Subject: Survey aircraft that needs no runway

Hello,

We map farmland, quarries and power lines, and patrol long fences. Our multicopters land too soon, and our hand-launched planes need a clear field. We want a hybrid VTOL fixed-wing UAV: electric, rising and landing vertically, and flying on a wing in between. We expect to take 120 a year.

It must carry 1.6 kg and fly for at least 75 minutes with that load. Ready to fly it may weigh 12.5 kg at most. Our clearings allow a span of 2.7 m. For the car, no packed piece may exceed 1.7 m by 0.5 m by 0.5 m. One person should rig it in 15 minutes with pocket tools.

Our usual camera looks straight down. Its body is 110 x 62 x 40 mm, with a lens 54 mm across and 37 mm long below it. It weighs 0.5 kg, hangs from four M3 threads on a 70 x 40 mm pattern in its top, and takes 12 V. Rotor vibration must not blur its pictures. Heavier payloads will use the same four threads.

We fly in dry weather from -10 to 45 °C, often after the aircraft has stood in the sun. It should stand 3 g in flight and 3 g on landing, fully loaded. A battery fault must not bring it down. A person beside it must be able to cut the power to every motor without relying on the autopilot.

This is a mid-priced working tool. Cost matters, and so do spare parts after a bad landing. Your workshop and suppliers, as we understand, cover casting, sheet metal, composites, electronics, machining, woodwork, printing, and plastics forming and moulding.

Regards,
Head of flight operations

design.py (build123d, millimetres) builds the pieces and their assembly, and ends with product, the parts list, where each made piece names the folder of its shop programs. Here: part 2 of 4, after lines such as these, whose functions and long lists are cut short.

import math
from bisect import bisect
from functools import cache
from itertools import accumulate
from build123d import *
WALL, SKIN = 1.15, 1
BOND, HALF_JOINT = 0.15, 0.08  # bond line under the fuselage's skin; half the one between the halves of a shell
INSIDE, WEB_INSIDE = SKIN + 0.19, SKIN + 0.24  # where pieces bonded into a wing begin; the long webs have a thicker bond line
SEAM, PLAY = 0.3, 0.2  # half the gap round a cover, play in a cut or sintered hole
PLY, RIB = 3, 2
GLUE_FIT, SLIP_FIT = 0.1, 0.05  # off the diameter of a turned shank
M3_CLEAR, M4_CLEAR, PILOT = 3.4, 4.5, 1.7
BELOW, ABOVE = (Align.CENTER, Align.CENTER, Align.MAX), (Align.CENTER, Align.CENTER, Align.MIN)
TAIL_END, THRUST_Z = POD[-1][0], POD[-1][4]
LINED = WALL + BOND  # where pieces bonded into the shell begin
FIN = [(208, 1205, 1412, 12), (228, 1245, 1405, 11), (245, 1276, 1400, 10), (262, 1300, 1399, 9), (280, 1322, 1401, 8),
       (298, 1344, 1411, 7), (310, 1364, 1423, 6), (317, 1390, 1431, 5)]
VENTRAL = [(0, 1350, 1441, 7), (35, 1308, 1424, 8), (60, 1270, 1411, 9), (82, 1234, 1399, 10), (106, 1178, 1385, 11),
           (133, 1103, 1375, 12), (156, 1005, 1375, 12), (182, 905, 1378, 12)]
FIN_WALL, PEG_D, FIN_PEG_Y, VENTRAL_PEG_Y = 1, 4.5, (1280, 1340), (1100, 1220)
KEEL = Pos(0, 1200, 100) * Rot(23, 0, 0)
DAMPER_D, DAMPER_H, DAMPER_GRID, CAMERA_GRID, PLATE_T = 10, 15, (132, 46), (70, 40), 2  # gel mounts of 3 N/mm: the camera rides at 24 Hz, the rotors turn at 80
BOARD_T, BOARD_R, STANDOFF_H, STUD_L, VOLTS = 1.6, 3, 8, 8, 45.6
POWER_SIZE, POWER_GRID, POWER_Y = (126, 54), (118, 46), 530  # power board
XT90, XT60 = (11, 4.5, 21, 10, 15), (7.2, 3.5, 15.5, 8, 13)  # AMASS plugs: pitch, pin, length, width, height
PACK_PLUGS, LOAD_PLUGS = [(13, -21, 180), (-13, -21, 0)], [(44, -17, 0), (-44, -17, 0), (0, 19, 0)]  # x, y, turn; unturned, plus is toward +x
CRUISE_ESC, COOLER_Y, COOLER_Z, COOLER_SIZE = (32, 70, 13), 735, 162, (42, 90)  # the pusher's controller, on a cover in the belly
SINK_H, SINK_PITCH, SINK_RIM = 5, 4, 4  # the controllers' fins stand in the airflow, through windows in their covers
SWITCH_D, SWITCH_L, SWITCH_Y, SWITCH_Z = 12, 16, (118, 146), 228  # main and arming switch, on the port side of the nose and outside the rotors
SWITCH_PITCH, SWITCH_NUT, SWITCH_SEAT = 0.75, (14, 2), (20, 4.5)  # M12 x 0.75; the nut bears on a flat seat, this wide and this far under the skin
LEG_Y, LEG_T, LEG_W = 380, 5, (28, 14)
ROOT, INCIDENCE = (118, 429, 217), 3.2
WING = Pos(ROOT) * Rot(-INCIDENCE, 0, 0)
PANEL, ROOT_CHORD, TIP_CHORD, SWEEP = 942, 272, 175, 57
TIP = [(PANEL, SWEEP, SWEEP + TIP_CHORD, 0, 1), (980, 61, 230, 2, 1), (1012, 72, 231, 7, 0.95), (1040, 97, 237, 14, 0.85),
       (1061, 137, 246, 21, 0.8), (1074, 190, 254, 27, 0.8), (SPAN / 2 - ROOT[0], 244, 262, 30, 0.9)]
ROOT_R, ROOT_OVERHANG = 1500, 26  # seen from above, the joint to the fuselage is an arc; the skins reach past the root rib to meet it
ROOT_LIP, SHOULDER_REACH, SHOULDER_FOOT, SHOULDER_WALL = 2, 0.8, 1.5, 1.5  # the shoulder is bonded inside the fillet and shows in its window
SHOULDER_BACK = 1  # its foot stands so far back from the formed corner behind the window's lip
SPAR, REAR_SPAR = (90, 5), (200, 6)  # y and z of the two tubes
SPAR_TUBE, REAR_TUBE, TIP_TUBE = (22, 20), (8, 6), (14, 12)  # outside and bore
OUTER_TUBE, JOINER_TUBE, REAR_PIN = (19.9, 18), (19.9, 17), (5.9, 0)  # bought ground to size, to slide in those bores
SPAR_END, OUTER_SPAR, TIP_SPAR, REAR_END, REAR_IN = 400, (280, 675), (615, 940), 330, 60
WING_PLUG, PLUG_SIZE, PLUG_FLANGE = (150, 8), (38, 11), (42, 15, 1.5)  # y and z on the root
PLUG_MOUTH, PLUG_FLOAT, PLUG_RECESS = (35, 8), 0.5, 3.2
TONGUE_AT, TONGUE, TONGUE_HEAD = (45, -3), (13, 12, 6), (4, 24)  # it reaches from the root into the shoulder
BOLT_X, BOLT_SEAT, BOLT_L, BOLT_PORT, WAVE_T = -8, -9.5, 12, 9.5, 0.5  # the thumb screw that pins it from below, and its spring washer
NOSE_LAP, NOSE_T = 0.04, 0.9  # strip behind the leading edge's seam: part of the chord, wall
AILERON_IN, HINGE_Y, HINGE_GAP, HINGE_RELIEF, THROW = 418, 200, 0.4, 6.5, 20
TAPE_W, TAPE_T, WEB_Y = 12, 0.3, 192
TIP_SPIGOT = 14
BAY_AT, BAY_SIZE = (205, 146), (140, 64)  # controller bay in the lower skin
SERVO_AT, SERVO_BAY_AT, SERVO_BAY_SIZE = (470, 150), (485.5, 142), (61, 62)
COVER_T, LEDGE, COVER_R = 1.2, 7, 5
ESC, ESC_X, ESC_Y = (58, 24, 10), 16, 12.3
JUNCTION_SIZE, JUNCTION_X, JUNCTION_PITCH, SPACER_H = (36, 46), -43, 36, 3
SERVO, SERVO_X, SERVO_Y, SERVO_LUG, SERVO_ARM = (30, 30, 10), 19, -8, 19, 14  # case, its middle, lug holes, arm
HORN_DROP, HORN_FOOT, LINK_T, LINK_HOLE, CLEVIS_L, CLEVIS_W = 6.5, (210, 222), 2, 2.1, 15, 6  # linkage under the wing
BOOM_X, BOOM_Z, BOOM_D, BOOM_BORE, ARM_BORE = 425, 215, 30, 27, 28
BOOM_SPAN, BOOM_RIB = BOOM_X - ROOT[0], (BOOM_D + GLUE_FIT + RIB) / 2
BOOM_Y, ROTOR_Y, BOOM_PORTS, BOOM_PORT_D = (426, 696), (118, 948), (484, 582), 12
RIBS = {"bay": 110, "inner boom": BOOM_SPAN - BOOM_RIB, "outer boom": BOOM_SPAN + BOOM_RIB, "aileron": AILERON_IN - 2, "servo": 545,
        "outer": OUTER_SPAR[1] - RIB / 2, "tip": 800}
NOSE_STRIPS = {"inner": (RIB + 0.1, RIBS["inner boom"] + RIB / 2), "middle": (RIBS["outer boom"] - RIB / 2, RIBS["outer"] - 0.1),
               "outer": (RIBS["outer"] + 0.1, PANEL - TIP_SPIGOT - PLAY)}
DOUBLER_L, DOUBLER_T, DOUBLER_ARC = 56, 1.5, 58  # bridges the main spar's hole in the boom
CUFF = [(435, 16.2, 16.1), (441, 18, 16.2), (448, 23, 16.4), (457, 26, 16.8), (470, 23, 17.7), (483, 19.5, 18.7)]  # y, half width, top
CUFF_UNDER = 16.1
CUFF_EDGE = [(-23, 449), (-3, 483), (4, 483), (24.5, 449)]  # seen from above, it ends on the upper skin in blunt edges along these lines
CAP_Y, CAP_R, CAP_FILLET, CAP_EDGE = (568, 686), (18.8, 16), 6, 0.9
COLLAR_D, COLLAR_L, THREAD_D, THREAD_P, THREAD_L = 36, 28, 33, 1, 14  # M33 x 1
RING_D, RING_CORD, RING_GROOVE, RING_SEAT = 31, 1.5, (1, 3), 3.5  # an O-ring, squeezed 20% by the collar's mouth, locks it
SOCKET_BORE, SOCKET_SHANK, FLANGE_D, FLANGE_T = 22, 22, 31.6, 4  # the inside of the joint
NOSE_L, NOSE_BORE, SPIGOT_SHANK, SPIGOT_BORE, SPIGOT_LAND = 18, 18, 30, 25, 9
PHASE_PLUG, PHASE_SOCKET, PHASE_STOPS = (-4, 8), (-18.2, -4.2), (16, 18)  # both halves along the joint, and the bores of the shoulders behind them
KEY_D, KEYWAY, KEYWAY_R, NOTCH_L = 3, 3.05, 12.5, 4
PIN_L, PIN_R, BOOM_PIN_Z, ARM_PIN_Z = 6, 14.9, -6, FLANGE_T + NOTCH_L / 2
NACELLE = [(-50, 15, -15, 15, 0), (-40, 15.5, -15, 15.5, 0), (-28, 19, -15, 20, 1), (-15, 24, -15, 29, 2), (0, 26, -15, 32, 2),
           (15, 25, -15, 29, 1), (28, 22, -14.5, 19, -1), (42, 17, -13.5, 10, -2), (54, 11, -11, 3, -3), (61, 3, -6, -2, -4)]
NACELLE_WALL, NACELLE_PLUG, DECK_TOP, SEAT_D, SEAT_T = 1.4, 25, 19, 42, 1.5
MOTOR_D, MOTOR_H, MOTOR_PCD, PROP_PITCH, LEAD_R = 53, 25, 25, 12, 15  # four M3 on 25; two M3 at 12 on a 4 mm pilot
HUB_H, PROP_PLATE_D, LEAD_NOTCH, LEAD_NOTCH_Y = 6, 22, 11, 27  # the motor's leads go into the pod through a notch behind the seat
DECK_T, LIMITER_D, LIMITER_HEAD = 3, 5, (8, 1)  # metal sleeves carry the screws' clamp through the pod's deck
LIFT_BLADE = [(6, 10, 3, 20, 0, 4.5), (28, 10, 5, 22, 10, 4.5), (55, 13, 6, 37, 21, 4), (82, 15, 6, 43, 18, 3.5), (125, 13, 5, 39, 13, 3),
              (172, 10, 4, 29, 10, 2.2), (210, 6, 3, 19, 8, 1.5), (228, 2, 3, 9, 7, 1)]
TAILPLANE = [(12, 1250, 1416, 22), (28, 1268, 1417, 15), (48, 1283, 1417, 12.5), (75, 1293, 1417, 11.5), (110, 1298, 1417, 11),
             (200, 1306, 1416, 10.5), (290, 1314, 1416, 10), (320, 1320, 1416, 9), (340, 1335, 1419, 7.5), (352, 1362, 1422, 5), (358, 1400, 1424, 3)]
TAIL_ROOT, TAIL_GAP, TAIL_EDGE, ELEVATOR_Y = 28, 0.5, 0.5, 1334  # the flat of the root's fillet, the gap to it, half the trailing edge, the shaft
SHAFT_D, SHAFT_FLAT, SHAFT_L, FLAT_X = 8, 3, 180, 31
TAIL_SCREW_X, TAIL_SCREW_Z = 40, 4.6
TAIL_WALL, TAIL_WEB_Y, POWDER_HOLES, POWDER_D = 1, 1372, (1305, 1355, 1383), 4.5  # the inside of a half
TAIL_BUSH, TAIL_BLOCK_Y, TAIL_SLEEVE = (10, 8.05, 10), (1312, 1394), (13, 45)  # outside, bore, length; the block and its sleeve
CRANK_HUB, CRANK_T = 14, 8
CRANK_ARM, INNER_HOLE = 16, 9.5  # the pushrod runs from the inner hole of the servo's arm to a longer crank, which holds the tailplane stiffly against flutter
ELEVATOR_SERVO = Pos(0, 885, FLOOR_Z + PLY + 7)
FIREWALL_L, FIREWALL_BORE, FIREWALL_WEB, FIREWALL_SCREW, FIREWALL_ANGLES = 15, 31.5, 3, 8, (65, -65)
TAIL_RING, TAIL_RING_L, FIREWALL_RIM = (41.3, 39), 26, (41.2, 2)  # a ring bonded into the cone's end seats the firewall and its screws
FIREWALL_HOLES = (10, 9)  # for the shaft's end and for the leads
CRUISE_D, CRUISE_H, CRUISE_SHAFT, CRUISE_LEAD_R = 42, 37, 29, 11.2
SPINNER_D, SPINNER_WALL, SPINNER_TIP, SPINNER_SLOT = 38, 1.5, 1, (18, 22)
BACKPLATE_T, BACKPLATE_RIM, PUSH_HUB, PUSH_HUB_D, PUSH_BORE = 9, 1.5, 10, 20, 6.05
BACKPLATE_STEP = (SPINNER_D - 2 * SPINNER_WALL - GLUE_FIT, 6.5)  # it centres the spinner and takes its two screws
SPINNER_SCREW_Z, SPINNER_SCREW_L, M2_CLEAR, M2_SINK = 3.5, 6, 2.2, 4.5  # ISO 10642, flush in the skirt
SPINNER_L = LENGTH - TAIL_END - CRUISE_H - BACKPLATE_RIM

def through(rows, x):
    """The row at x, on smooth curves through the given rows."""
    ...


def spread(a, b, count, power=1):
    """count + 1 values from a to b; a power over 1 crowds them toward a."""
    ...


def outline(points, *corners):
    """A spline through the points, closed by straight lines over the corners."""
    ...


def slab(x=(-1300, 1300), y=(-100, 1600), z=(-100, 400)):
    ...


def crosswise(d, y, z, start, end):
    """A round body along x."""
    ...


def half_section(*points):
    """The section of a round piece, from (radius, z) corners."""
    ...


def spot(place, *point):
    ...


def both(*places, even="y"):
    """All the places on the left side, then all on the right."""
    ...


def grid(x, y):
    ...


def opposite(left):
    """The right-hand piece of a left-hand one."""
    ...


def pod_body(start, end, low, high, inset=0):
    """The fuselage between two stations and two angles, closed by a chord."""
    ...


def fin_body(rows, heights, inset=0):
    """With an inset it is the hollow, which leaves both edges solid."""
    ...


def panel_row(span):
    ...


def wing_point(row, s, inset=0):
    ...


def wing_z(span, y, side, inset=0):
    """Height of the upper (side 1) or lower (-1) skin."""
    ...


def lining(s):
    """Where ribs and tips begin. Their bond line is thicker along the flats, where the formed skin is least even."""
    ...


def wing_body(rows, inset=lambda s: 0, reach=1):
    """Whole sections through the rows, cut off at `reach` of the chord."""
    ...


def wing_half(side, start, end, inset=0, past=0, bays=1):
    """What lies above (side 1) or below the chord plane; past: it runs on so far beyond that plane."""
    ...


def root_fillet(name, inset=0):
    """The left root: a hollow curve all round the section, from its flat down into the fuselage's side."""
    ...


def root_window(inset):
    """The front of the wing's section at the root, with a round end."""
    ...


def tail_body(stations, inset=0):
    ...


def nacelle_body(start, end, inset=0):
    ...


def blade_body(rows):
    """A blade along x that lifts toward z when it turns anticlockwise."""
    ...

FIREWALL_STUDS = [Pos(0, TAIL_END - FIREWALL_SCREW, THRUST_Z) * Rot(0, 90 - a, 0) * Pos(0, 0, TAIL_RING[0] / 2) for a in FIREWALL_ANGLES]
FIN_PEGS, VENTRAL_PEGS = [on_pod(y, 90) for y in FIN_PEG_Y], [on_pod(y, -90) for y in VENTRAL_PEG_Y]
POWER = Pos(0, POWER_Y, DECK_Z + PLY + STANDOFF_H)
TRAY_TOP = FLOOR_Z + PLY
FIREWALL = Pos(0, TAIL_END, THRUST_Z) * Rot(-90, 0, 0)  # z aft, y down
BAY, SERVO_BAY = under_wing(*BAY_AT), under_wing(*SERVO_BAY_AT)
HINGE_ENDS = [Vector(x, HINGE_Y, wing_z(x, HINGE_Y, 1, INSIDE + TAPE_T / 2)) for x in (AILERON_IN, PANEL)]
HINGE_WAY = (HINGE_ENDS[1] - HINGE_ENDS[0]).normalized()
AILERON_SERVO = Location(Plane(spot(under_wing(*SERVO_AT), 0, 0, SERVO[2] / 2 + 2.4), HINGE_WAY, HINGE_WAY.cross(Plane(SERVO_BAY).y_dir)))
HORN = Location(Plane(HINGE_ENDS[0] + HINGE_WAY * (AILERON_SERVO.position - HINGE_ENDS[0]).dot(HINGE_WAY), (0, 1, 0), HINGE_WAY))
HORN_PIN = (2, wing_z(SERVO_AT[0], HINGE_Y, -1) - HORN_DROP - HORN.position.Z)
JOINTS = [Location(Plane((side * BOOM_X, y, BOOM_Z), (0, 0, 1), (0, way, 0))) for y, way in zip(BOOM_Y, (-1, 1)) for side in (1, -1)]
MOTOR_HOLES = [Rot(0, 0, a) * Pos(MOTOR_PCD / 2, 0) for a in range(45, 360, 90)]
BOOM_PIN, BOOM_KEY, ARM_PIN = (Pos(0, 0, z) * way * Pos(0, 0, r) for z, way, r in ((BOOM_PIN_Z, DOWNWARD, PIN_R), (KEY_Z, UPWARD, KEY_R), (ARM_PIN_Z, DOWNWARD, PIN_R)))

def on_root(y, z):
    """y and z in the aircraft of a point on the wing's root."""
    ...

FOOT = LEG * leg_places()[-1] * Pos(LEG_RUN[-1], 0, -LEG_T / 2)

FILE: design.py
def make_leg_shoe():
    """A cap over the leg's end, which reaches the ground."""
    with BuildPart() as part:
        with BuildSketch(Plane.XZ):
            with Locations((-6, 0)):
                SlotCenterToCenter(12, 2 * FOOT.position.Z)
            split(bisect_by=Plane.YZ.offset(-11))
        extrude(amount=LEG_W[1] / 2 + 1.5, both=True)
        Box(20, LEG_W[1] + PLAY, LEG_T + PLAY, align=(Align.MAX, Align.CENTER, Align.CENTER), mode=Mode.SUBTRACT)
    return part.part


def fin(rows, heights, hollow, pegs, angles):
    """Hollow and open at its root; two ribs end in pegs that go into the tail cone."""
    with BuildPart() as room:
        add(fin_body(rows, hollow, FIN_WALL))
        for peg in pegs:
            add(slab(y=(peg.position.Y - FIN_WALL / 2, peg.position.Y + FIN_WALL / 2)), mode=Mode.SUBTRACT)
            with Locations(peg):
                Cylinder(PEG_D / 2 + 0.5, 12, mode=Mode.SUBTRACT)
    with BuildPart() as part:
        add(fin_body(rows, heights))
        add(room.part, mode=Mode.SUBTRACT)
        add(pod_body(min(r[1] for r in rows) - 10, TAIL_END, *angles, -BOND), mode=Mode.SUBTRACT)
        with Locations(*(p * Pos(0, 0, 2) for p in pegs)):
            Cylinder(PEG_D / 2, 5.5, align=BELOW)
    return part.part


def make_upper_fin():
    root, tip = FIN[0][0], FIN[-1][0]
    return fin(FIN, spread(tip, root, 28, 1.35), spread(tip - 20, root + 4, 10), FIN_PEGS, (0, 180))


def make_ventral_fin():
    """It lies corner to corner in its own frame, as it does in the sintering chamber."""
    sole, root = VENTRAL[0][0], VENTRAL[-1][0]
    with BuildPart() as part:
        add(KEEL.inverse() * fin(VENTRAL, spread(sole, root, 28), spread(sole + 10, root - 2, 26), VENTRAL_PEGS, (-180, 0)))
    return part.part


@cache
def make_left_shoulder():
    """In the wing's frame. Its foot is bonded inside the root's fillet, and the wing's skins slide over its end.
    It carries the sleeves, the wing's socket, the pocket for its tongue and the seat of the wing bolt."""
    def section(inset, end=0):
        return WING.inverse() * Solid.extrude(root_window(inset), (ROOT[0] + end, 0, 0))
    (y, z), (_, wide, thick) = TONGUE_AT, TONGUE
    with BuildPart() as room:
        add(section(ROOT_LIP + PLAY + SHOULDER_WALL, -2.4))
        add(slab(y=(y - wide / 2 - 2.5, y + wide / 2 + 2.5), z=(-30, z + thick / 2 + 5)), mode=Mode.SUBTRACT)
        add([crosswise(d + 4, *at, -50, 0) for at, d in ((SPAR, SPAR_TUBE[0]), (REAR_SPAR, REAR_TUBE[0]))], mode=Mode.SUBTRACT)
        with Locations((0, *WING_PLUG)):
            Box(2 * PLUG_RECESS + 4, PLUG_FLANGE[0] + 4, PLUG_FLANGE[1] + 4, mode=Mode.SUBTRACT)
    with BuildPart() as part:
        add(section(-SHOULDER_FOOT))
        add(WING.inverse() * Pos(-SHOULDER_BACK, 0) * root_fillet("wing", LINED), mode=Mode.INTERSECT)
        add(section(ROOT_LIP + PLAY))
        add(WING.inverse() * pod_body(370, 750, -110, 110, WALL), mode=Mode.SUBTRACT)
        add(room.part, mode=Mode.SUBTRACT)
        with Locations((BOLT_X, y, BOLT_SEAT)):
            Cylinder(BOLT_PORT / 2 + 0.5, 8, align=BELOW, mode=Mode.SUBTRACT)
            Hole(2.1, BOLT_L)
        add([crosswise(d + PLAY, *at, -50, 1) for at, d in ((SPAR, SPAR_TUBE[0]), (REAR_SPAR, REAR_TUBE[0]))], mode=Mode.SUBTRACT)
        with BuildSketch(Plane.YZ):
            with Locations(WING_PLUG):
                Rectangle(PLUG_SIZE[0] + PLAY, PLUG_SIZE[1] + PLAY)
            with Locations((y, z + PLAY / 2)):
                Rectangle(wide + 2 * PLAY, thick + 2 * PLAY)
        extrude(amount=-16, mode=Mode.SUBTRACT)
        with Locations((0, *WING_PLUG)):
            Box(2 * PLUG_RECESS, PLUG_FLANGE[0] + 2 * PLUG_FLOAT, PLUG_FLANGE[1] + 2 * PLUG_FLOAT, mode=Mode.SUBTRACT)
        with BuildSketch(Plane.YZ):  # lead-in
            with Locations((y, z + PLAY / 2)):
                Rectangle(wide + 2, thick + 2)
        extrude(amount=-1, taper=45, mode=Mode.SUBTRACT)
    return part.part


def make_right_shoulder():
    return opposite(make_left_shoulder())


# ---------------------------------------------------------------- wing
def boom_width(y, side):
    """Half the width of the cut that the boom needs in a skin."""
    clear = BOOM_D / 2 + SEAM
    height = side * (spot(WING, 0, y, wing_z(BOOM_SPAN + 8, y, side, SKIN + SEAM * (side > 0))).Z - BOOM_Z)
    return math.sqrt(max(clear ** 2 - max(height, 0) ** 2, 0))


@cache
def boom_cuts(side):
    """The upper skin has a notch at each edge; the lower skin is parted by the boom, and follows it."""
    lead, trail = panel_row(BOOM_SPAN)[1:3]
    clear = BOOM_D / 2 + SEAM
    if side < 0:
        half = [(clear, -10), *((boom_width(y - 2, -1) + 0.1, y) for y in spread(lead, trail + 10, 10, 1.6)[1:])]
        return {"Edge along the boom": Face(Wire.make_polygon([(BOOM_SPAN + w, y) for w, y in half] + [(BOOM_SPAN - w, y) for w, y in half[::-1]]))}
    buried = [y for y in spread(lead, trail, 480) if boom_width(y, 1) == 0]
    cuts = {}
    for name, tip, full, end in (("Front notch", buried[0] + 1, lead + 2, -10), ("Rear notch", buried[-1] - 1, trail - 35, ROOT_CHORD + 10)):
        half = [(boom_width(y + math.copysign(2, full - tip), 1) * (y != tip), y) for y in spread(tip, full, 7, 2)]
        points = [(BOOM_SPAN - w, y) for w, y in half[:0:-1]] + [(BOOM_SPAN + w, y) for w, y in half]
        cuts[name] = Face(outline(points, (BOOM_SPAN + clear, end), (BOOM_SPAN - clear, end)))
    return cuts


def bay_cut(at, size):
    with BuildSketch() as sketch:
        with Locations(at):
            RectangleRounded(size[0] + 2 * SEAM, size[1] + 2 * SEAM, COVER_R + SEAM)
    return sketch.face()


def aileron_cut():
    with BuildSketch() as sketch:
        with Locations((AILERON_IN - HINGE_GAP, HINGE_Y - HINGE_GAP)):
            RectangleRounded(PANEL, 100, 1.5, align=Align.MIN)
    return sketch.face()


def root_cut():
    """What the fuselage's fillet takes from the skins."""
    with BuildSketch() as sketch:
        with Locations((-2 * ROOT_OVERHANG, -20)):
            Rectangle(4 * ROOT_OVERHANG, ROOT_CHORD + 40, align=Align.MIN)
        with Locations(Pos(-ROOT_R, 0) * Rot(0, 0, 180)):
            Circle(ROOT_R + PLAY, mode=Mode.INTERSECT)
    return sketch.face()


def horn_cut():
    with BuildSketch() as sketch:
        with Locations((spot(HORN, 0, HORN_PIN[1] + HORN_DROP).X, sum(HORN_FOOT) / 2)):
            SlotOverall(HORN_FOOT[1] - HORN_FOOT[0] + 3, LINK_T + 0.3, rotation=90)
    return sketch.face()


def skin_plan(name):
    """A skin's side, its span from and to, its front edge, and the cuts that the router makes in it."""
    aileron = (AILERON_IN + HINGE_GAP, PANEL - 2 * HINGE_GAP)
    return {"upper": (1, (-ROOT_OVERHANG, PANEL - SEAM), -1, {"Root": root_cut(), **boom_cuts(1), "Aileron": aileron_cut()}),
            "inner lower": (-1, (-ROOT_OVERHANG, BOOM_SPAN), -1, {"Root": root_cut(), **boom_cuts(-1), "Controller bay": bay_cut(BAY_AT, BAY_SIZE)}),
            "outer lower": (-1, (BOOM_SPAN, PANEL - SEAM), -1, {**boom_cuts(-1), "Servo bay": bay_cut(SERVO_BAY_AT, SERVO_BAY_SIZE), "Aileron": aileron_cut()}),
            "aileron upper": (1, aileron, HINGE_Y + HINGE_GAP, {}),
            "aileron lower": (-1, aileron, HINGE_Y + HINGE_RELIEF, {"Slot of the horn": horn_cut()})}[name]


@cache
def wing_skin(name):
    side, (start, end), front, cuts = skin_plan(name)
    with BuildPart() as part:
        add(wing_half(side, start, end))
        add(wing_half(side, start - 1, end + 1, SKIN, 3), mode=Mode.SUBTRACT)
        add([slab(y=(-100, front)), slab(z=(-HALF_JOINT, HALF_JOINT))], mode=Mode.SUBTRACT)
        for cut in cuts.values():
            extrude(cut, 40, both=True, mode=Mode.SUBTRACT)
    return part.part


def make_left_upper_skin():
    return wing_skin("upper")


def make_right_upper_skin():
    return opposite(wing_skin("upper"))


def make_left_inner_skin():
    return wing_skin("inner lower")


def make_right_inner_skin():
    return opposite(wing_skin("inner lower"))


def make_left_outer_skin():
    return wing_skin("outer lower")


def make_right_outer_skin():
    return opposite(wing_skin("outer lower"))


def make_left_aileron_top():
    return wing_skin("aileron upper")


def make_right_aileron_top():
    return opposite(wing_skin("aileron upper"))


def make_left_aileron_bottom():
    return wing_skin("aileron lower")


def make_right_aileron_bottom():
    return opposite(wing_skin("aileron lower"))


@cache
def make_left_tip():
    """Hollow, with a spigot that is bonded between the skins and slides on the tip spar."""
    hollow = [(x, through(TIP, x + 1.5)[1], *through(TIP, x)[2:]) for x in spread(PANEL + 2, 1046, 12)]  # set back where the nose sweeps
    with BuildPart() as room:
        add(wing_body([panel_row(PANEL - TIP_SPIGOT - 1), panel_row(PANEL + 3)], lambda s: lining(s) + 1.2, 0.72))
        add(slab((0, TIP_SPAR[1]), (SPAR[0] - TIP_TUBE[0] / 2 - 1.5, SPAR[0] + TIP_TUBE[0] / 2 + 1.5)), mode=Mode.SUBTRACT)
    with BuildPart() as part:
        add(wing_body([through(TIP, x) for x in spread(TIP[-1][0], PANEL, 20, 1.6)]))
        add(wing_body([panel_row(PANEL - TIP_SPIGOT), panel_row(PANEL + 1)], lining, 0.74))
        add(wing_body(hollow, lambda s: 1 + 0.5 * math.exp(-(s / 0.25) ** 2), 0.92), mode=Mode.SUBTRACT)
        add([room.part, crosswise(TIP_TUBE[0] + PLAY, *SPAR, PANEL - TIP_SPIGOT - 1, TIP_SPAR[1] + 2)], mode=Mode.SUBTRACT)
    return part.part


def make_right_tip():
    return opposite(make_left_tip())


@cache
def nose_strip(name):
    """Laps the seam of the leading edge. Each rib's nose sits in one of its grooves, which set the ribs' stations and twist."""
    start, end = NOSE_STRIPS[name]
    groove = (RIB + PLAY) / 2
    with BuildPart() as room:
        add(wing_body([panel_row(start - 1), panel_row(end + 1)], lambda s: INSIDE + NOSE_T, 1.5 * NOSE_LAP))
        add([slab(x=sorted((x + side * groove, x + side * (groove + NOSE_T)))) for x in RIBS.values() for side in (1, -1) if start < x + side * groove < end], mode=Mode.SUBTRACT)
    with BuildPart() as part:
        add(wing_body([panel_row(start), panel_row(end)], lambda s: INSIDE, NOSE_LAP))
        add(room.part, mode=Mode.SUBTRACT)
    return part.part


def make_left_inner_nose():
    return nose_strip("inner")


def make_right_inner_nose():
    return opposite(nose_strip("inner"))


def make_left_middle_nose():
    return nose_strip("middle")


def make_right_middle_nose():
    return opposite(nose_strip("middle"))


def make_left_outer_nose():
    return nose_strip("outer")


def make_right_outer_nose():
    return opposite(nose_strip("outer"))


def make_spar_bush():
    """Splices the tip spar into the outer spar; its flange stops at that tube's end."""
    with BuildPart() as part:
        add(flanged(OUTER_TUBE[1] - PLAY, TIP_TUBE[0] + PLAY, OUTER_SPAR[1] - TIP_SPAR[0], (OUTER_TUBE[0], 2)))
        chamfer(part.edges().group_by(Axis.Z)[0].sort_by(SortBy.RADIUS)[-1], 0.5)
        chamfer(part.edges().group_by(Axis.Z)[-1].sort_by(SortBy.RADIUS)[0], 0.5)
    return part.part


def rib_section(row, reach, inset):
    return Face(outline([tuple(wing_point(row, s, inset(s)))[1:] for s in spread(reach ** 0.5, -reach ** 0.5, 32)]))


def rib_sketch(span):
    """The inside of the wing's section, with the holes of the tubes that pass this station."""
    row = panel_row(span + RIB / 2)
    reach = (WEB_Y - (RIB + GLUE_FIT) / 2 - row[1]) / (row[2] - row[1]) if span > AILERON_IN else 0.92
    with BuildSketch() as sketch:
        add(rib_section(row, reach, lining))
        with Locations(SPAR):
            Circle(((SPAR_TUBE if span < SPAR_END else OUTER_TUBE if span < OUTER_SPAR[1] else TIP_TUBE)[0] + PLAY) / 2, mode=Mode.SUBTRACT)
        if span < REAR_END:
            with Locations(REAR_SPAR):
                Circle((REAR_TUBE[0] + PLAY) / 2, mode=Mode.SUBTRACT)
    return sketch.sketch


def rib(name):
    row = panel_row(RIBS[name] + RIB / 2)
    with BuildPart() as part:
        with BuildSketch():
            add(rib_sketch(RIBS[name]))
            add(rib_section(row, 1.1 * NOSE_LAP, lambda s: 0) - rib_section(row, 1.5 * NOSE_LAP, lambda s: INSIDE + NOSE_T + 0.1), mode=Mode.SUBTRACT)
            if RIBS[name] < OUTER_SPAR[1]:
                with Locations((BOOM_PORTS[1] - ROOT[1] - 8, 7)):  # cable way
                    SlotOverall(52, 11, mode=Mode.SUBTRACT)
            if RIBS[name] < REAR_END:
                with Locations((BOOM_PORTS[0] - ROOT[1] + 2, 3)):
                    SlotOverall(22, 12, mode=Mode.SUBTRACT)
        extrude(amount=RIB / 2, both=True)
    return part.part


def rib_place(span):
    return WING * Location(Plane.YZ.offset(span))


def make_bay_rib():
    return rib("bay")


def make_inner_boom_rib():
    return rib("inner boom")


def make_outer_boom_rib():
    return rib("outer boom")


def make_aileron_rib():
    return rib("aileron")


def make_servo_rib():
    return rib("servo")


def make_outer_rib():
    return rib("outer")


def make_tip_rib():
    return rib("tip")


def make_root_rib():
    with BuildPart() as part:
        with BuildSketch():
            add(rib_sketch(RIB / 2))
            with Locations(TONGUE_AT):
                Rectangle(TONGUE[1] + PLAY, TONGUE[2] + PLAY, mode=Mode.SUBTRACT)
            with Locations(WING_PLUG):
                Rectangle(PLUG_SIZE[0] + PLAY, PLUG_SIZE[1] + PLAY, mode=Mode.SUBTRACT)
            with Locations((24, 4), (66, 8), (116, 9), (182, 8)):
                Circle(6.5, mode=Mode.SUBTRACT)
        extrude(amount=RIB / 2, both=True)
    return part.part


def make_wing_tongue():
    """Its head lies behind the root rib; the wing bolt screws into its end."""
    long, wide, thick = TONGUE
    with BuildPart() as part:
        with BuildSketch():
            with Locations((RIB, 0)):
                Rectangle(long + RIB, wide, align=(Align.MAX, Align.CENTER))
                Rectangle(*TONGUE_HEAD, align=(Align.MIN, Align.CENTER))
        extrude(amount=thick / 2, both=True)
        chamfer(part.edges().filter_by(Axis.Z).group_by(Axis.X)[0], 2)
        with Locations((BOLT_X, 0)):
            Hole(2)
    return part.part


def web(y, start, end):
    """A shear web between the skins; its x and y are the wing's x and z."""
    def edge(side):
        return [(x, side * min(side * wing_z(x, y + d, side, WEB_INSIDE) for d in (-RIB / 2, RIB / 2))) for x in spread(start, end, 2)]
    with BuildPart() as part:
        with BuildSketch():
            Polygon(*edge(-1), *edge(1)[::-1], align=None)
        extrude(amount=RIB / 2, both=True)
    return part.part


def web_place(y):
    return WING * Pos(0, y, 0) * Rot(90, 0, 0)


def make_rear_web():
    return web(WEB_Y, AILERON_IN - 0.9, PANEL - 0.5)


def make_aileron_web():
    return web(HINGE_Y + HINGE_RELIEF + RIB / 2, AILERON_IN + 1, PANEL - 1.5)


def make_hinge_tape():
    """Aramid tape under the upper skins."""
    with BuildPart() as part:
        with BuildSketch():
            Rectangle(PANEL - AILERON_IN - 6, TAPE_W)
        extrude(amount=TAPE_T / 2, both=True)
    return part.part


def tape_place():
    middle = (HINGE_ENDS[0] + HINGE_ENDS[1]) / 2
    slope = Vector(0, 2, wing_z(middle.X, HINGE_Y + 1, 1) - wing_z(middle.X, HINGE_Y - 1, 1))
    return WING * Location(Plane(middle, HINGE_WAY, HINGE_WAY.cross(slope)))

def make_horn():
    """Its origin is on the hinge line; the tab passes through the aileron's lower skin up to the upper one."""
    def at(y, side, inset):
        return y - HINGE_Y, wing_z(SERVO_AT[0], y, side, inset) - HORN.position.Z
    front, rear = HORN_FOOT
    x, z = HORN_PIN
    with BuildPart() as part:
        with BuildSketch():
            Polygon(at(rear, -1, -1), at(rear, 1, INSIDE), at(front, 1, INSIDE), at(front, -1, -1), (x - 1, z + 2.4), (x + 0.6, z - 2.5), align=None)
            with Locations(HORN_PIN):
                Circle(2.8)
                Circle(LINK_HOLE / 2, mode=Mode.SUBTRACT)
        extrude(amount=LINK_T / 2, both=True)
    return part.part


def cover_screws(size):
    return [p * Pos(0, 0, INSIDE) for p in grid(size[0] - LEDGE - 2, size[1] - LEDGE - 2)]


def ledge_frame(size):
    """The frame that is bonded round an opening in the lower skin, with four bosses for the cover's screws."""
    with BuildPart() as part:
        with BuildSketch(Plane.XY.offset(INSIDE)):
            RectangleRounded(size[0] + 2 * LEDGE, size[1] + 2 * LEDGE, COVER_R + LEDGE)
            RectangleRounded(size[0] - 2 * LEDGE, size[1] - 2 * LEDGE, 2, mode=Mode.SUBTRACT)
        extrude(amount=1.6)
        with Locations(*cover_screws(size)):
            Cylinder(2.8, 6, align=ABOVE)
            Hole(PILOT / 2, 7)
    return part.part


def make_bay_frame():
    return ledge_frame(BAY_SIZE)


def servo_lugs():
    return [Pos(SERVO_X, SERVO_Y + side * SERVO_LUG, 0) for side in (1, -1)]


@cache
def make_left_servo_frame():
    """A bridge over the opening carries the servo by its lugs."""
    servo = SERVO_BAY.inverse() * AILERON_SERVO
    reach = SERVO_BAY_SIZE[1] / 2 - LEDGE
    with BuildPart() as part:
        add(ledge_frame(SERVO_BAY_SIZE))
        with Locations((spot(servo, SERVO_X, 0, 0).X, 0, INSIDE + 1)):
            Box(14, 2 * reach + 4, 12.6, align=ABOVE)
            Box(15, 2 * reach, 22, mode=Mode.SUBTRACT)
        with Locations(*(servo * p * Pos(0, 0, 1) for p in servo_lugs())):
            Cylinder(3, 6, align=ABOVE)
            Hole(PILOT / 2, 8)
    return part.part


def make_right_servo_frame():
    return opposite(make_left_servo_frame())


def cover_sketch(size):
    with BuildSketch() as sketch:
        RectangleRounded(*size, COVER_R)
        with Locations(*(tuple(p.position)[:2] for p in cover_screws(size))):
            Circle(1.2, mode=Mode.SUBTRACT)
    return sketch.sketch


def sink_window(size):
    return [s - 2 * SINK_RIM + 1 for s in size[:2]]


def make_cooler_cover():
    with BuildPart() as part:
        with BuildSketch():
            add(cover_sketch(COOLER_SIZE))
            RectangleRounded(*sink_window(CRUISE_ESC), 1, mode=Mode.SUBTRACT)
        extrude(amount=COVER_T / 2, both=True)
    return part.part


def make_bay_cover():
    """It carries the two lift controllers and spreads their heat."""
    with BuildPart() as part:
        with BuildSketch():
            add(cover_sketch(BAY_SIZE))
            with Locations((JUNCTION_X, JUNCTION_PITCH / 2), (JUNCTION_X, -JUNCTION_PITCH / 2)):
                Circle(M3_CLEAR / 2, mode=Mode.SUBTRACT)
            with Locations((ESC_X, ESC_Y), (ESC_X, -ESC_Y)):
                RectangleRounded(*sink_window(ESC), 1, mode=Mode.SUBTRACT)
        extrude(amount=COVER_T / 2, both=True)
    return part.part


def make_servo_cover():
    with BuildPart() as part:
        with BuildSketch():
            add(cover_sketch(SERVO_BAY_SIZE))
            with Locations((SERVO_AT[0] - SERVO_BAY_AT[0], SERVO_AT[1] - SERVO_BAY_AT[1])):
                SlotOverall(24, 4, rotation=90, mode=Mode.SUBTRACT)
        extrude(amount=COVER_T / 2, both=True)
    return part.part


# ---------------------------------------------------------------- booms
def boom_holes():
    """Cross holes of the centre section: distance from its front end, height over its axis, diameter."""
    spars = [(*on_root(*at), tube[0] + 0.1) for at, tube in ((SPAR, SPAR_TUBE), (REAR_SPAR, REAR_TUBE))]
    return [(y - BOOM_Y[0], z - BOOM_Z, d) for y, z, d in spars + [(y, BOOM_Z, BOOM_PORT_D) for y in BOOM_PORTS]]


def boom_pins():
    """The dowels' places on a centre section."""
    return [Pos(-BOOM_X, -BOOM_Y[0], -BOOM_Z) * joint * BOOM_PIN for joint in JOINTS[::2]]


def make_boom_centre():
    """Both spars pass through it."""
    with BuildPart() as part:
        with BuildSketch(Plane.XZ):
            Circle(BOOM_D / 2)
            Circle(BOOM_BORE / 2, mode=Mode.SUBTRACT)
        extrude(amount=BOOM_Y[0] - BOOM_Y[1])
        add([crosswise(d, y, z, -BOOM_D, BOOM_D) for y, z, d in boom_holes()], mode=Mode.SUBTRACT)
        with Locations(*boom_pins()):
            Hole(KEYWAY / 2, 3)
    return part.part


DOUBLER_R = (BOOM_D + GLUE_FIT) / 2


def make_boom_doubler():
    """A strap that is rolled to the boom; its origin is on one long edge."""
    with BuildPart() as part:
        with BuildSketch(Plane.YZ):
            Rectangle(DOUBLER_L, DOUBLER_T, align=(Align.CENTER, Align.MIN))
        revolve(axis=Axis((0, 0, -DOUBLER_R), (0, 1, 0)), revolution_arc=DOUBLER_ARC)
    return part.part


def boom_blend(sections):
    """What a loft round the boom's axis leaves outside wing and boom."""
    with BuildPart() as part:
        loft(sections)
        add(Pos(-BOOM_X, 0, -BOOM_Z) * WING * wing_body([panel_row(BOOM_SPAN - 40), panel_row(BOOM_SPAN + 40)], lambda s: -BOND), mode=Mode.SUBTRACT)
        add(Solid.make_cylinder((BOOM_D + PLAY) / 2, BOOM_Y[1], Plane.ZX), mode=Mode.SUBTRACT)
    return part.part


@cache
def make_left_cuff():
    """Blends the boom into the leading edge."""
    def section(y, wide, top):
        with BuildSketch(Plane.XZ.offset(-y)) as sketch:
            with Locations((0, (top - CUFF_UNDER) / 2)):
                Ellipse(wide, (top + CUFF_UNDER) / 2)
        return sketch.sketch
    blend = boom_blend([section(*through(CUFF, y)) for y in spread(CUFF[0][0], CUFF[-1][0], 12)])
    with BuildPart() as part:
        add(blend)
        with BuildSketch(Plane.XY.offset(1)):
            with Locations((0, CUFF_EDGE[0][1])):
                Rectangle(2 * BOOM_D, 2 * BOOM_D, align=(Align.CENTER, Align.MIN))
            Polygon(*CUFF_EDGE[::-1], align=None, mode=Mode.SUBTRACT)
        extrude(amount=BOOM_D, mode=Mode.SUBTRACT)
    return part.part


def make_right_cuff():
    return opposite(make_left_cuff())


@cache
def make_left_boom_cap():
    """Blends the boom into the upper skin, from where it rises out of it to the trailing edge."""
    def section(y):
        axis, radius = Vector(0, y, 0), CAP_R[1] + (CAP_R[0] - CAP_R[1]) * math.exp((CAP_Y[0] - y) / 25)

        def flank(side, x=0):
            """Three points of the fillet, from the crown down to the edge on the skin, which lies near x; then the foot of that edge."""
            edge = spot(WING, 0, y - ROOT[1], wing_z(BOOM_SPAN + x, y - ROOT[1], 1)).Z - BOOM_Z + BOND + CAP_EDGE
            turn = side * math.acos((edge + CAP_FILLET) / (radius + CAP_FILLET))
            out, half = (Vector(math.sin(a), 0, math.cos(a)) for a in (turn, turn / 2))
            centre = axis + out * (radius + CAP_FILLET)
            return [axis + out * radius, centre - half * CAP_FILLET, centre - (0, 0, CAP_FILLET), centre - (0, 0, CAP_FILLET + CAP_EDGE + 0.6)]
        outer, inner = (flank(side, flank(side)[-1].X) for side in (1, -1))
        return Face(Wire([Edge.make_three_point_arc(inner[0], axis + (0, 0, radius), outer[0]), Edge.make_three_point_arc(*outer[:3]),
                          *Wire.make_polygon(outer[2:] + inner[:1:-1], close=False).edges(), Edge.make_three_point_arc(*inner[2::-1])]))
    return boom_blend([section(y) for y in spread(*CAP_Y, 14)])


def make_right_boom_cap():
    return opposite(make_left_boom_cap())


def keyway(start, end):
    """A groove along a joint, between two distances up from its axis."""
    return slab(sorted((start, end)), (-KEYWAY / 2, KEYWAY / 2), (-50, 50))


def make_boom_socket():
    shank, thread, bore, stop = (BOOM_BORE - GLUE_FIT) / 2, THREAD_D / 2, SOCKET_BORE / 2, PHASE_STOPS[1] / 2
    with BuildPart() as part:
        revolve(half_section((stop, -SOCKET_SHANK), (shank - 0.5, -SOCKET_SHANK), (shank, 0.5 - SOCKET_SHANK), (shank, 0), (thread, 0), (thread, THREAD_L - 0.7),
                             (thread - 0.7, THREAD_L), (bore + 0.3, THREAD_L), (bore, THREAD_L - 0.3), (bore, PHASE_SOCKET[0]), (stop, PHASE_SOCKET[0])), Axis.Z)
        add([tube(COLLAR_D, RING_D, *RING_GROOVE), keyway(0, KEYWAY_R)], mode=Mode.SUBTRACT)
        with Locations(BOOM_PIN):
            Hole(KEY_D / 2, PIN_L)
    return part.part


def make_arm_spigot():
    """z = 0 is the face that meets the socket."""
    nose, shank, end = (SOCKET_BORE - SLIP_FIT) / 2, (ARM_BORE - GLUE_FIT) / 2, FLANGE_T + SPIGOT_SHANK
    stop, seat = PHASE_STOPS[0] / 2, PHASE_PLUG[1] - THREAD_L
    with BuildPart() as part:
        revolve(half_section((NOSE_BORE / 2 + 0.3, -NOSE_L), (nose - 0.7, -NOSE_L), (nose, 0.7 - NOSE_L), (nose, 0), (FLANGE_D / 2, 0), (FLANGE_D / 2, FLANGE_T),
                             (shank, FLANGE_T), (shank, end - 0.5), (shank - 0.5, end), (SPIGOT_BORE / 2, end), (SPIGOT_BORE / 2, SPIGOT_LAND), (stop, SPIGOT_LAND),
                             (stop, seat), (NOSE_BORE / 2, seat), (NOSE_BORE / 2, 0.3 - NOSE_L)), Axis.Z)
        with Locations(BOOM_KEY, ARM_PIN):
            Hole(KEY_D / 2, PIN_L + 2)
    return part.part


def make_collar():
    """Its lip draws the spigot's flange onto the socket."""
    outside, thread, lip, relief = COLLAR_D / 2, THREAD_D / 2, BOOM_D / 2 + PLAY, THREAD_D / 2 + PLAY
    with BuildPart() as part:
        revolve(half_section((relief + 0.4, 0), (outside - 0.3, 0), (outside, 0.3), (outside, COLLAR_L - 1), (outside - 1, COLLAR_L), (lip, COLLAR_L),
                             (lip, THREAD_L + FLANGE_T), (relief, THREAD_L + FLANGE_T), (relief, THREAD_L), (thread, THREAD_L), (thread, RING_SEAT), (relief, RING_SEAT),
                             (relief, 0.4)), Axis.Z)
    return part.part


def make_motor_pod():
    mouth = -NACELLE[0][0]
    with BuildPart() as part:
        add(nacelle_body(-mouth, NACELLE[-1][0]))
        split(bisect_by=Plane.XY.offset(DECK_TOP), keep=Keep.BOTTOM)
        add(nacelle_body(4 - mouth, NACELLE[-1][0] - 4, NACELLE_WALL) & slab(z=(-20, DECK_TOP - DECK_T)), mode=Mode.SUBTRACT)
        with BuildSketch(Plane.XZ.offset(-mouth)):
            Circle((ARM_BORE - PLAY) / 2)
        extrude(amount=-NACELLE_PLUG)
        chamfer(part.edges().group_by(Axis.Y)[-1], 0.7)
        with Locations((0, mouth, -PIN_R)):  # the lug for the arm's notch
            Box(KEYWAY - 0.1, NOTCH_L - PLAY, 2, align=(Align.CENTER, Align.MIN, Align.MIN))
        with Locations(Pos(0, mouth + NACELLE_PLUG, 0) * Rot(90, 0, 0)):
            Hole(ARM_BORE / 2 - 2.4, NACELLE_PLUG + 6)
        with BuildSketch(Plane.XY.offset(DECK_TOP)):
            with Locations(*MOTOR_HOLES):
                Circle((LIMITER_D + PLAY) / 2)
            with Locations((0, LEAD_NOTCH_Y)):
                RectangleRounded(LEAD_NOTCH, LEAD_NOTCH, 2)
        extrude(amount=-2 * DECK_T, mode=Mode.SUBTRACT)
        with Locations(*(p * Pos(0, 0, -12) for p in MOTOR_HOLES)):  # for sleeves, screws and driver
            Hole(LIMITER_HEAD[0] / 2 + PLAY, 6)
    return part.part


def make_motor_seat():
    with BuildPart() as part:
        with BuildSketch():
            Circle(SEAT_D / 2)
            Circle(5, mode=Mode.SUBTRACT)
            with Locations(*MOTOR_HOLES):
                Circle(M3_CLEAR / 2, mode=Mode.SUBTRACT)
        extrude(amount=SEAT_T)
    return part.part


def make_propeller_plate():
    with BuildPart() as part:
        with BuildSketch():
            Circle(PROP_PLATE_D / 2)
            with GridLocations(PROP_PITCH, 0, 2, 1):
                Circle(M3_CLEAR / 2, mode=Mode.SUBTRACT)
        extrude(amount=PLATE_T)
    return part.part


# ---------------------------------------------------------------- tail
def shaft_section(play):
    """The D at the ends of the elevator's shaft, with its flat on top."""
    with BuildSketch(Plane.YZ.offset(FLAT_X + 0.5)) as sketch:
        with Locations((ELEVATOR_Y, 0)):
            Circle((SHAFT_D + play) / 2)
        split(bisect_by=Plane.XZ.offset(-SHAFT_FLAT))
    return sketch.sketch


@cache
def make_left_tailplane():
    """It turns as a whole. The screw draws the socket's flat against the shaft's, so there is no backlash."""
    root, first, last = TAIL_ROOT + TAIL_GAP, TAILPLANE[0][0], TAILPLANE[-1][0]
    stations = [(first + last) / 2 - (last - first) / 2 * math.cos(a) for a in spread(0.35, math.pi, 24)]
    socket = SHAFT_L / 2 + 1
    with BuildPart() as room:
        add(tail_body([x for x in stations if x < 325], TAIL_WALL))
        add([slab(x=(0, root + 1.5)), slab((0, socket + 2), (ELEVATOR_Y - SHAFT_D / 2 - 2, ELEVATOR_Y + SHAFT_D / 2 + 2))], mode=Mode.SUBTRACT)
        add([slab(y=(y - TAIL_WALL / 2, y + TAIL_WALL / 2)) for y in (ELEVATOR_Y, TAIL_WEB_Y)], mode=Mode.SUBTRACT)
    with BuildPart() as part:
        add(tail_body(stations))
        split(bisect_by=Plane.YZ.offset(root))
        add(room.part, mode=Mode.SUBTRACT)
        add([crosswise(POWDER_D, y, 0, 0, root + 2) for y in POWDER_HOLES], mode=Mode.SUBTRACT)
        with Locations(Pos(root, ELEVATOR_Y) * Rot(0, -90, 0)):
            CounterSinkHole((SHAFT_D + PLAY) / 2, SHAFT_D / 2 + 0.5, FLAT_X + 0.5 - root, 90)
        extrude(shaft_section(PLAY), socket - FLAT_X - 0.5, dir=(1, 0, 0), mode=Mode.SUBTRACT)
        with Locations((TAIL_SCREW_X, ELEVATOR_Y, TAIL_SCREW_Z)):
            Cylinder(2.6, 5, align=ABOVE, mode=Mode.SUBTRACT)
            Hole(1.45, TAIL_SCREW_Z)
    return part.part


def make_right_tailplane():
    return opposite(make_left_tailplane())


def make_elevator_shaft():
    """It is the tailplane's spar as well."""
    with BuildPart() as part:
        add(crosswise(SHAFT_D, 0, 0, -SHAFT_L / 2, SHAFT_L / 2))
        add([slab(x, z=(SHAFT_FLAT, SHAFT_D)) for x in ((FLAT_X, SHAFT_L), (-SHAFT_L, -FLAT_X))], mode=Mode.SUBTRACT)
        with GridLocations(2 * TAIL_SCREW_X, 0, 2, 1):
            Hole(1.25)
        with Locations(Rot(90, 0, 0)):
            Hole(1.5)
    return part.part


BUSH_SEAT = TAIL_ROOT + TAIL_GAP - 0.1 - TAIL_BUSH[2]  # each bush stands proud of the fillet's flat and takes its tailplane's side thrust


def make_tail_block():
    """A trough in the tail cone, with a sleeve for the shaft's two bushes and a gap for its crank."""
    (start, end), (wide, long) = TAIL_BLOCK_Y, TAIL_SLEEVE
    with BuildPart() as part:
        add(slab((-30, 30), (start, end), (170, THRUST_Z + wide / 2 + 1)))
        add(pod_body(start - 12, end + 16, -215, 35, LINED + 1.5), mode=Mode.SUBTRACT)
        add(pod_body(start - 12, end + 16, -225, 45, LINED), mode=Mode.INTERSECT)
        add(crosswise(wide, ELEVATOR_Y, THRUST_Z, -long / 2, long / 2))
        for side in (1, -1):
            with Locations(Pos(side * long / 2, ELEVATOR_Y, THRUST_Z) * Rot(0, side * 90, 0)):
                CounterBoreHole(SHAFT_D / 2 + PLAY, (TAIL_BUSH[0] + GLUE_FIT) / 2, long / 2 - BUSH_SEAT, long / 2)
        with Locations((0, ELEVATOR_Y, THRUST_Z)):
            Box(CRANK_T + 2 * PLAY, wide + 2, wide + 2, mode=Mode.SUBTRACT)
    return part.part


def crank_sketch():
    with BuildSketch() as sketch:
        RectangleRounded(CRANK_HUB, CRANK_HUB, 3)
        Polygon((4, 1), (2.7, CRANK_ARM), (-2.7, CRANK_ARM), (-4, 1), align=None)
        with Locations((0, CRANK_ARM)):
            Circle(2.8)
    return sketch.sketch


def make_elevator_crank():
    """A cross screw pins its hub to the shaft and draws it tight; it is reached through the tail cone's end."""
    with BuildPart() as part:
        extrude(crank_sketch(), CRANK_T / 2, both=True)
        add([slab(y=(CRANK_HUB / 2, 30), z=z) for z in ((LINK_T / 2, CRANK_T), (-CRANK_T, -LINK_T / 2))], mode=Mode.SUBTRACT)
        Hole((SHAFT_D + SLIP_FIT) / 2)
        with Locations((0, CRANK_ARM)):
            Hole(LINK_HOLE / 2)
        add(crosswise(M3_CLEAR, 0, 0, -CRANK_HUB, CRANK_HUB), mode=Mode.SUBTRACT)
    return part.part


def make_servo_cradle():
    floor = TRAY_TOP - ELEVATOR_SERVO.position.Z
    with BuildPart() as part:
        with BuildSketch(Plane.XY.offset(floor)):
            with Locations((SERVO_X, SERVO_Y)):
                RectangleRounded(22, 2 * SERVO_LUG + 8, 4)
        extrude(amount=1.6)
        with Locations(*(p * Pos(0, 0, -1) for p in servo_lugs())):
            Cylinder(3, -floor - 1, align=BELOW)
            Hole(PILOT / 2, 8)
    return part.part


def firewall_studs():
    return [FIREWALL.inverse() * p for p in both(*FIREWALL_STUDS)]


def make_tail_ring():
    """In the firewall's frame. The firewall's rim stops on its end, and the screws' heads bear on it."""
    with BuildPart() as part:
        add(tube(*TAIL_RING, -FIREWALL_RIM[1] - TAIL_RING_L, -FIREWALL_RIM[1]))
        with Locations(*firewall_studs()):
            Hole(1.6, 3)
    return part.part


def make_firewall():
    """A cup in the tail ring; z = 0 is the motor's face."""
    outside, bore, middle = (TAIL_RING[1] - SLIP_FIT) / 2, FIREWALL_BORE / 2, FIREWALL_HOLES[0] / 2
    rim, rim_t = FIREWALL_RIM[0] / 2, FIREWALL_RIM[1]
    with BuildPart() as part:
        revolve(half_section((middle, 0), (rim, 0), (rim, -rim_t), (outside, -rim_t), (outside, 0.5 - FIREWALL_L), (outside - 0.5, -FIREWALL_L), (bore, -FIREWALL_L),
                             (bore, -FIREWALL_WEB), (middle, -FIREWALL_WEB)), Axis.Z)
        with Locations(*MOTOR_HOLES):
            Hole(M3_CLEAR / 2, FIREWALL_WEB + 1)
        with Locations((0, CRUISE_LEAD_R)):
            Hole(FIREWALL_HOLES[1] / 2, FIREWALL_WEB + 1)
        with Locations(*firewall_studs()):
            Hole(1.5, 7)
    return part.part


SPINNER_NOSE = [(SPINNER_D / 2, 6), (13, 28), (SPINNER_TIP / 2, SPINNER_L)]  # three points of its arc
SPINNER_BORE = [(SPINNER_D / 2 - SPINNER_WALL, 0), (SPINNER_D / 2 - SPINNER_WALL, 7), (12, 26), (7.5, 35)]
SPINNER_STUDS = [Pos(0, 0, SPINNER_SCREW_Z) * Rot(turn, 0, 0) * Pos(0, 0, SPINNER_D / 2) for turn in (90, -90)]
BACKPLATE_STUDS = [Pos(0, 0, BACKPLATE_RIM) * p * Pos(0, 0, (BACKPLATE_STEP[0] - SPINNER_D) / 2) for p in SPINNER_STUDS]


def make_backplate():
    rim, step, top, hub, bore = SPINNER_D / 2, BACKPLATE_STEP[0] / 2, BACKPLATE_RIM + BACKPLATE_STEP[1], PUSH_HUB_D / 2, PUSH_BORE / 2
    with BuildPart() as part:
        revolve(half_section((bore, 0), (rim - 0.5, 0), (rim, 0.5), (rim, BACKPLATE_RIM), (step, BACKPLATE_RIM), (step, top - 0.5), (step - 0.5, top),
                             (hub, top), (hub, BACKPLATE_T), (bore, BACKPLATE_T)), Axis.Z)
        with Locations(*BACKPLATE_STUDS):
            Hole(1, SPINNER_SCREW_L + 1)
    return part.part


def make_spinner():
    """A pointed ogive."""
    with BuildPart() as part:
        with BuildSketch(Plane.XZ):
            with BuildLine():
                ThreePointArc(*SPINNER_NOSE)
                Polyline(SPINNER_NOSE[-1], (0, SPINNER_L), (0, SPINNER_BORE[-1][1]), *SPINNER_BORE[::-1], (SPINNER_D / 2, 0), SPINNER_NOSE[0])
            make_face()
        revolve(axis=Axis.Z)
        Box(2 * SPINNER_D, SPINNER_SLOT[0], 2 * SPINNER_SLOT[1], mode=Mode.SUBTRACT)  # for the blades
        with Locations(*SPINNER_STUDS):
            CounterSinkHole(M2_CLEAR / 2, M2_SINK / 2, 2 * SPINNER_WALL, 90)
    return part.part


# ---------------------------------------------------------------- boards
def plug_pins(places, size):
    return [(x + side * size[0] / 2, y) for x, y, _ in places for side in (1, -1)]


def on_board(x, y, turn=0):
    return POWER * Pos(x, y, BOARD_T) * Rot(0, 0, turn)


def make_power_board():
    with BuildPart() as part:
        with BuildSketch():
            RectangleRounded(*POWER_SIZE, BOARD_R)
            with GridLocations(*POWER_GRID, 2, 2):
                Circle(1.6, mode=Mode.SUBTRACT)
            for places, size in ((PACK_PLUGS, XT90), (LOAD_PLUGS, XT60)):
                with Locations(*plug_pins(places, size)):
                    Circle((size[1] + PLAY) / 2, mode=Mode.SUBTRACT)
        extrude(amount=BOARD_T)
    return part.part


def make_junction_board():
    with BuildPart() as part:
        with BuildSketch():
            RectangleRounded(*JUNCTION_SIZE, BOARD_R)
            with GridLocations(0, JUNCTION_PITCH, 1, 2):
                Circle(1.6, mode=Mode.SUBTRACT)
        extrude(amount=BOARD_T)
    return part.part


# ---------------------------------------------------------------- bought: fasteners and tubes
BUTTON_HEADS = {2.5: (4.7, 1.4, 1.5), 3: (5.7, 1.65, 2), 4: (7.6, 2.2, 2.5)}  # ISO 7380: across, high, key
CAP_HEADS = {2: (3.8, 2, 1.5), 3: (5.5, 3, 2.5)}  # ISO 4762
NUTS = {2: (4, 1.6), 3: (5.5, 2.4), 6: (10, 5.2), SWITCH_D: SWITCH_NUT}  # ISO 4032, and the switches' thin panel nut


def screw(heads, d, length):
    wide, high, key = heads[d]
    with BuildPart() as part:
        with BuildSketch(Plane.XZ):
            with BuildLine():
                crown = (0.6 * key if heads is BUTTON_HEADS else wide / 2 - 0.1 * d, high)
                Polyline(crown, (0, high), (0, -length), (0.38 * d, -length), (d / 2, 0.12 * d - length), (d / 2, 0), (wide / 2, 0))
                if heads is BUTTON_HEADS:
                    RadiusArc(crown, (wide / 2, 0), 0.6 * wide)
                else:
                    Polyline(crown, (wide / 2, high - 0.1 * d), (wide / 2, 0))
            make_face()
        revolve(axis=Axis.Z)
        with BuildSketch(Plane.XY.offset(high)):
            RegularPolygon(key / 2, 6, major_radius=False)
        extrude(amount=-0.55 * high, mode=Mode.SUBTRACT)
    return part.part


def make_spinner_screw():
    with BuildPart() as part:
        revolve(half_section((0, -SPINNER_SCREW_L), (0.8, -SPINNER_SCREW_L), (1, 0.2 - SPINNER_SCREW_L), (1, 1 - M2_SINK / 2), (M2_SINK / 2, 0), (0, 0)), Axis.Z)
        with BuildSketch():
            RegularPolygon(0.65, 6, major_radius=False)
        extrude(amount=-0.75, mode=Mode.SUBTRACT)
    return part.part


def make_tapping_screw():
    with BuildPart() as part:
        revolve(half_section((0, -6.5), (0.2, -6.5), (1.1, -4.75), (1.1, 0), (2.1, 0), (2.1, 1), (1.4, 1.8), (0, 1.8)), Axis.Z)
        with Locations((0, 0, 1.8), Pos(0, 0, 1.8) * Rot(0, 0, 90)):
            Box(2.2, 0.5, 1, align=BELOW, mode=Mode.SUBTRACT)
    return part.part


def make_wing_bolt():
    with BuildPart() as part:
        revolve(half_section((0, -BOLT_L), (1.5, -BOLT_L), (2, 0.5 - BOLT_L), (2, 0), (4, 0), (4, 6), (8, 6), (8, 9.5), (0, 9.5)), Axis.Z)
    return part.part


def nut(d):
    with BuildPart() as part:
        with BuildSketch():
            RegularPolygon(NUTS[d][0] / 2, 6, major_radius=False)
            Circle(d / 2, mode=Mode.SUBTRACT)
        extrude(amount=NUTS[d][1])
    return part.part


def nylon_insert_nut(d):
    (flats, hexagon), high = NUTS[d], d + 1
    with BuildPart() as part:
        add(nut(d))
        revolve(half_section((d / 2, hexagon), (0.47 * flats, hexagon), (0.47 * flats, 0.9 * high), (0.4 * flats, high), (d / 2, high)), Axis.Z)
    return part.part


def flanged(outside, bore, length, flange):
    """A bush that reaches down from z = 0, under its flange."""
    with BuildPart() as part:
        revolve(half_section((bore / 2, -length), (outside / 2, -length), (outside / 2, 0), (flange[0] / 2, 0), (flange[0] / 2, flange[1]), (bore / 2, flange[1])), Axis.Z)
    return part.part


def tube(outside, bore, start, end):
    """Also inserts, rods, spacers and washers."""
    with BuildPart() as part:
        with BuildSketch(Plane.XY.offset(start)):
            Circle(outside / 2)
            if bore:
                Circle(bore / 2, mode=Mode.SUBTRACT)
        extrude(amount=end - start)
    return part.part


def arm_tube(length):
    """Cut to length, with a notch at each end, in line."""
    with BuildPart() as part:
        add(tube(BOOM_D, ARM_BORE, 0, length))
        with Locations((-BOOM_D / 2, 0, 0), (-BOOM_D / 2, 0, length)):
            Box(6, KEYWAY, 2 * NOTCH_L, mode=Mode.SUBTRACT)
    return part.part


def make_collar_ring():
    with BuildPart() as part:
        Torus((RING_D + RING_CORD) / 2, RING_CORD / 2)
    return part.part


def dowel(d, length):
    with BuildPart() as part:
        Cylinder(d / 2, length, align=ABOVE)
        chamfer(part.edges().filter_by(GeomType.CIRCLE), d / 10)
    return part.part


def pillar(across_flats, high, sides):
    """A standoff or damper: an M3 stud below, an M3 hole above."""
    with BuildPart() as part:
        with BuildSketch():
            if sides:
                RegularPolygon(across_flats / 2, sides, major_radius=False)
            else:
                Circle(across_flats / 2)
        extrude(amount=high)
        Cylinder(1.5, STUD_L, align=BELOW)
        with Locations((0, 0, high)):
            Hole(1.5, 5.5)
    return part.part


def make_clevis():
    """Its far cheek is tapped; the screw's nut jams against that cheek and doesn't close the fork."""
    with BuildPart() as part:
        with BuildSketch(Plane.YZ):
            with Locations((3.5, 0)):
                SlotCenterToCenter(7, 5)
        extrude(amount=CLEVIS_W / 2, both=True)
        with Locations(Pos(0, CLEVIS_L, 0) * Rot(90, 0, 0)):
            Cylinder(2.2, 8, align=ABOVE)
            Hole(1, 6.5)
        Box(LINK_T + PLAY, 14, 6, mode=Mode.SUBTRACT)
        add(crosswise(2, 0, 0, -4, 4), mode=Mode.SUBTRACT)
    return part.part


# ---------------------------------------------------------------- bought: motors, propellers, servos
def motor_base(d, thick, post, tall, bearing, lead):
    """The foot with its four M3 holes, the way out for the leads, and the post that holds both bearings."""
    bore, outside, width = bearing
    with BuildPart() as part:
        Cylinder(d / 2, thick, align=ABOVE)
        Cylinder(post / 2, tall, align=ABOVE)
        Hole(bore / 2 + 1.5)
        with Locations((0, 0, 0.5), (0, 0, tall)):
            Hole(outside / 2, width + 0.5)
        with Locations(*MOTOR_HOLES):
            Hole(1.5, thick)
        with Locations((0, lead + 4)):
            Box(9, 14, 2 * thick, mode=Mode.SUBTRACT)
    return part.part


def windings(d, post, start, end, teeth):
    """The laminated stator, with a coil on each tooth."""
    yoke = (d + post) / 4 - 2
    with BuildPart() as part:
        with BuildSketch(Plane.XY.offset(start + 2)):
            Circle(yoke)
            Circle(post / 2, mode=Mode.SUBTRACT)
            with PolarLocations(d / 2 - 0.8, teeth):
                Rectangle(1.2, 2.5 * d / teeth)
        extrude(amount=end - start - 4)
        with BuildSketch(Plane.XY.offset(start)):
            with PolarLocations((yoke + d / 2 - 1.5) / 2, teeth):
                Rectangle(d / 2 - yoke - 0.5, 5.2 * yoke / teeth)
        extrude(amount=end - start)
    return part.part


def magnet_ring(d, start, end, poles):
    with BuildPart() as part:
        with BuildSketch(Plane.XY.offset(start)):
            Circle(d / 2)
            Circle(d / 2 - 1.2, mode=Mode.SUBTRACT)
            with PolarLocations(d / 2 - 2, poles):
                Rectangle(2, 2.2 * d / poles)
        extrude(amount=end - start)
    return part.part


LIFT_BEARING, LIFT_POST, LIFT_RING = (4, 9, 4), (14, 18.5), (8, 18)
CRUISE_BEARING, CRUISE_POST, CRUISE_RING = (6, 13, 5), (16, 31), (6.5, 32)


def make_lift_bell():
    rim = MOTOR_D / 2
    with BuildPart() as part:
        revolve(half_section((0, 0.1), (3, 0.1), (3, 0.9), (1.98, 0.9), (1.98, 19), (9, 19), (9, 22), (rim - 6, 21.5), (rim - 1.5, 20), (rim - 1.5, LIFT_RING[1]),
                             (rim, LIFT_RING[1]), (rim, 21), (rim - 5, 23.5), (11, MOTOR_H - 0.6), (11, MOTOR_H), (1.98, MOTOR_H), (1.98, MOTOR_H + 4), (0, MOTOR_H + 4)), Axis.Z)
        with BuildSketch(Plane.XY.offset(20)):
            with PolarLocations(16.5, 6):
                SlotOverall(9, 3.5, rotation=90)
        extrude(amount=6, mode=Mode.SUBTRACT)
        with Locations((PROP_PITCH / 2, 0, MOTOR_H), (-PROP_PITCH / 2, 0, MOTOR_H)):
            Hole(1.5, 5)
    return part.part


def make_cruise_cap():
    rim, end = CRUISE_D / 2, CRUISE_H + CRUISE_SHAFT
    with BuildPart() as part:
        revolve(half_section((0, 0.1), (4.2, 0.1), (4.2, 0.9), (2.98, 0.9), (2.98, CRUISE_RING[1]), (6, CRUISE_RING[1]), (6, 34), (rim - 1.5, 34), (rim - 1.5, CRUISE_RING[1]),
                             (rim, CRUISE_RING[1]), (rim, 35.5), (rim - 2, 36.5), (10, 36.5), (10, CRUISE_H), (3, CRUISE_H), (3, end), (0, end)), Axis.Z)
        with Locations((0, 0, 36)):
            with PolarLocations(14.5, 6):
                Hole(3.5, 3)
    return part.part


def propeller(rows, hub_d, hub_h, bore, pitch=0):
    blade = blade_body(rows)
    with BuildPart() as part:
        Cylinder(hub_d / 2, hub_h, align=ABOVE)
        add([blade, Rot(0, 0, 180) * blade])
        with Locations((0, 0, hub_h), Rot(180, 0, 0)):
            Cylinder(hub_d / 2 + 1, 4, align=ABOVE, mode=Mode.SUBTRACT)
        Hole(bore / 2)
        if pitch:
            with GridLocations(pitch, 0, 2, 1):
                Hole(1.6)
    return part.part

@cache
def make_ccw_propeller():
    return propeller(LIFT_BLADE, 25, HUB_H, 4, PROP_PITCH)


def make_servo_case():
    """Its origin is on the output's axis, in the plane of the arm."""
    with BuildPart() as part:
        with Locations((SERVO_X, SERVO_Y)):
            Box(*SERVO)
        fillet(part.edges().filter_by(Axis.X), 1.5)
        with BuildSketch():
            with Locations((SERVO_X, SERVO_Y)):
                SlotCenterToCenter(2 * SERVO_LUG, 7, rotation=90)
        extrude(amount=1, both=True)
        with Locations(*servo_lugs()):
            Hole(1.2, 2)
        add(crosswise(5, 0, 0, 0, 10), mode=Mode.SUBTRACT)
    return part.part
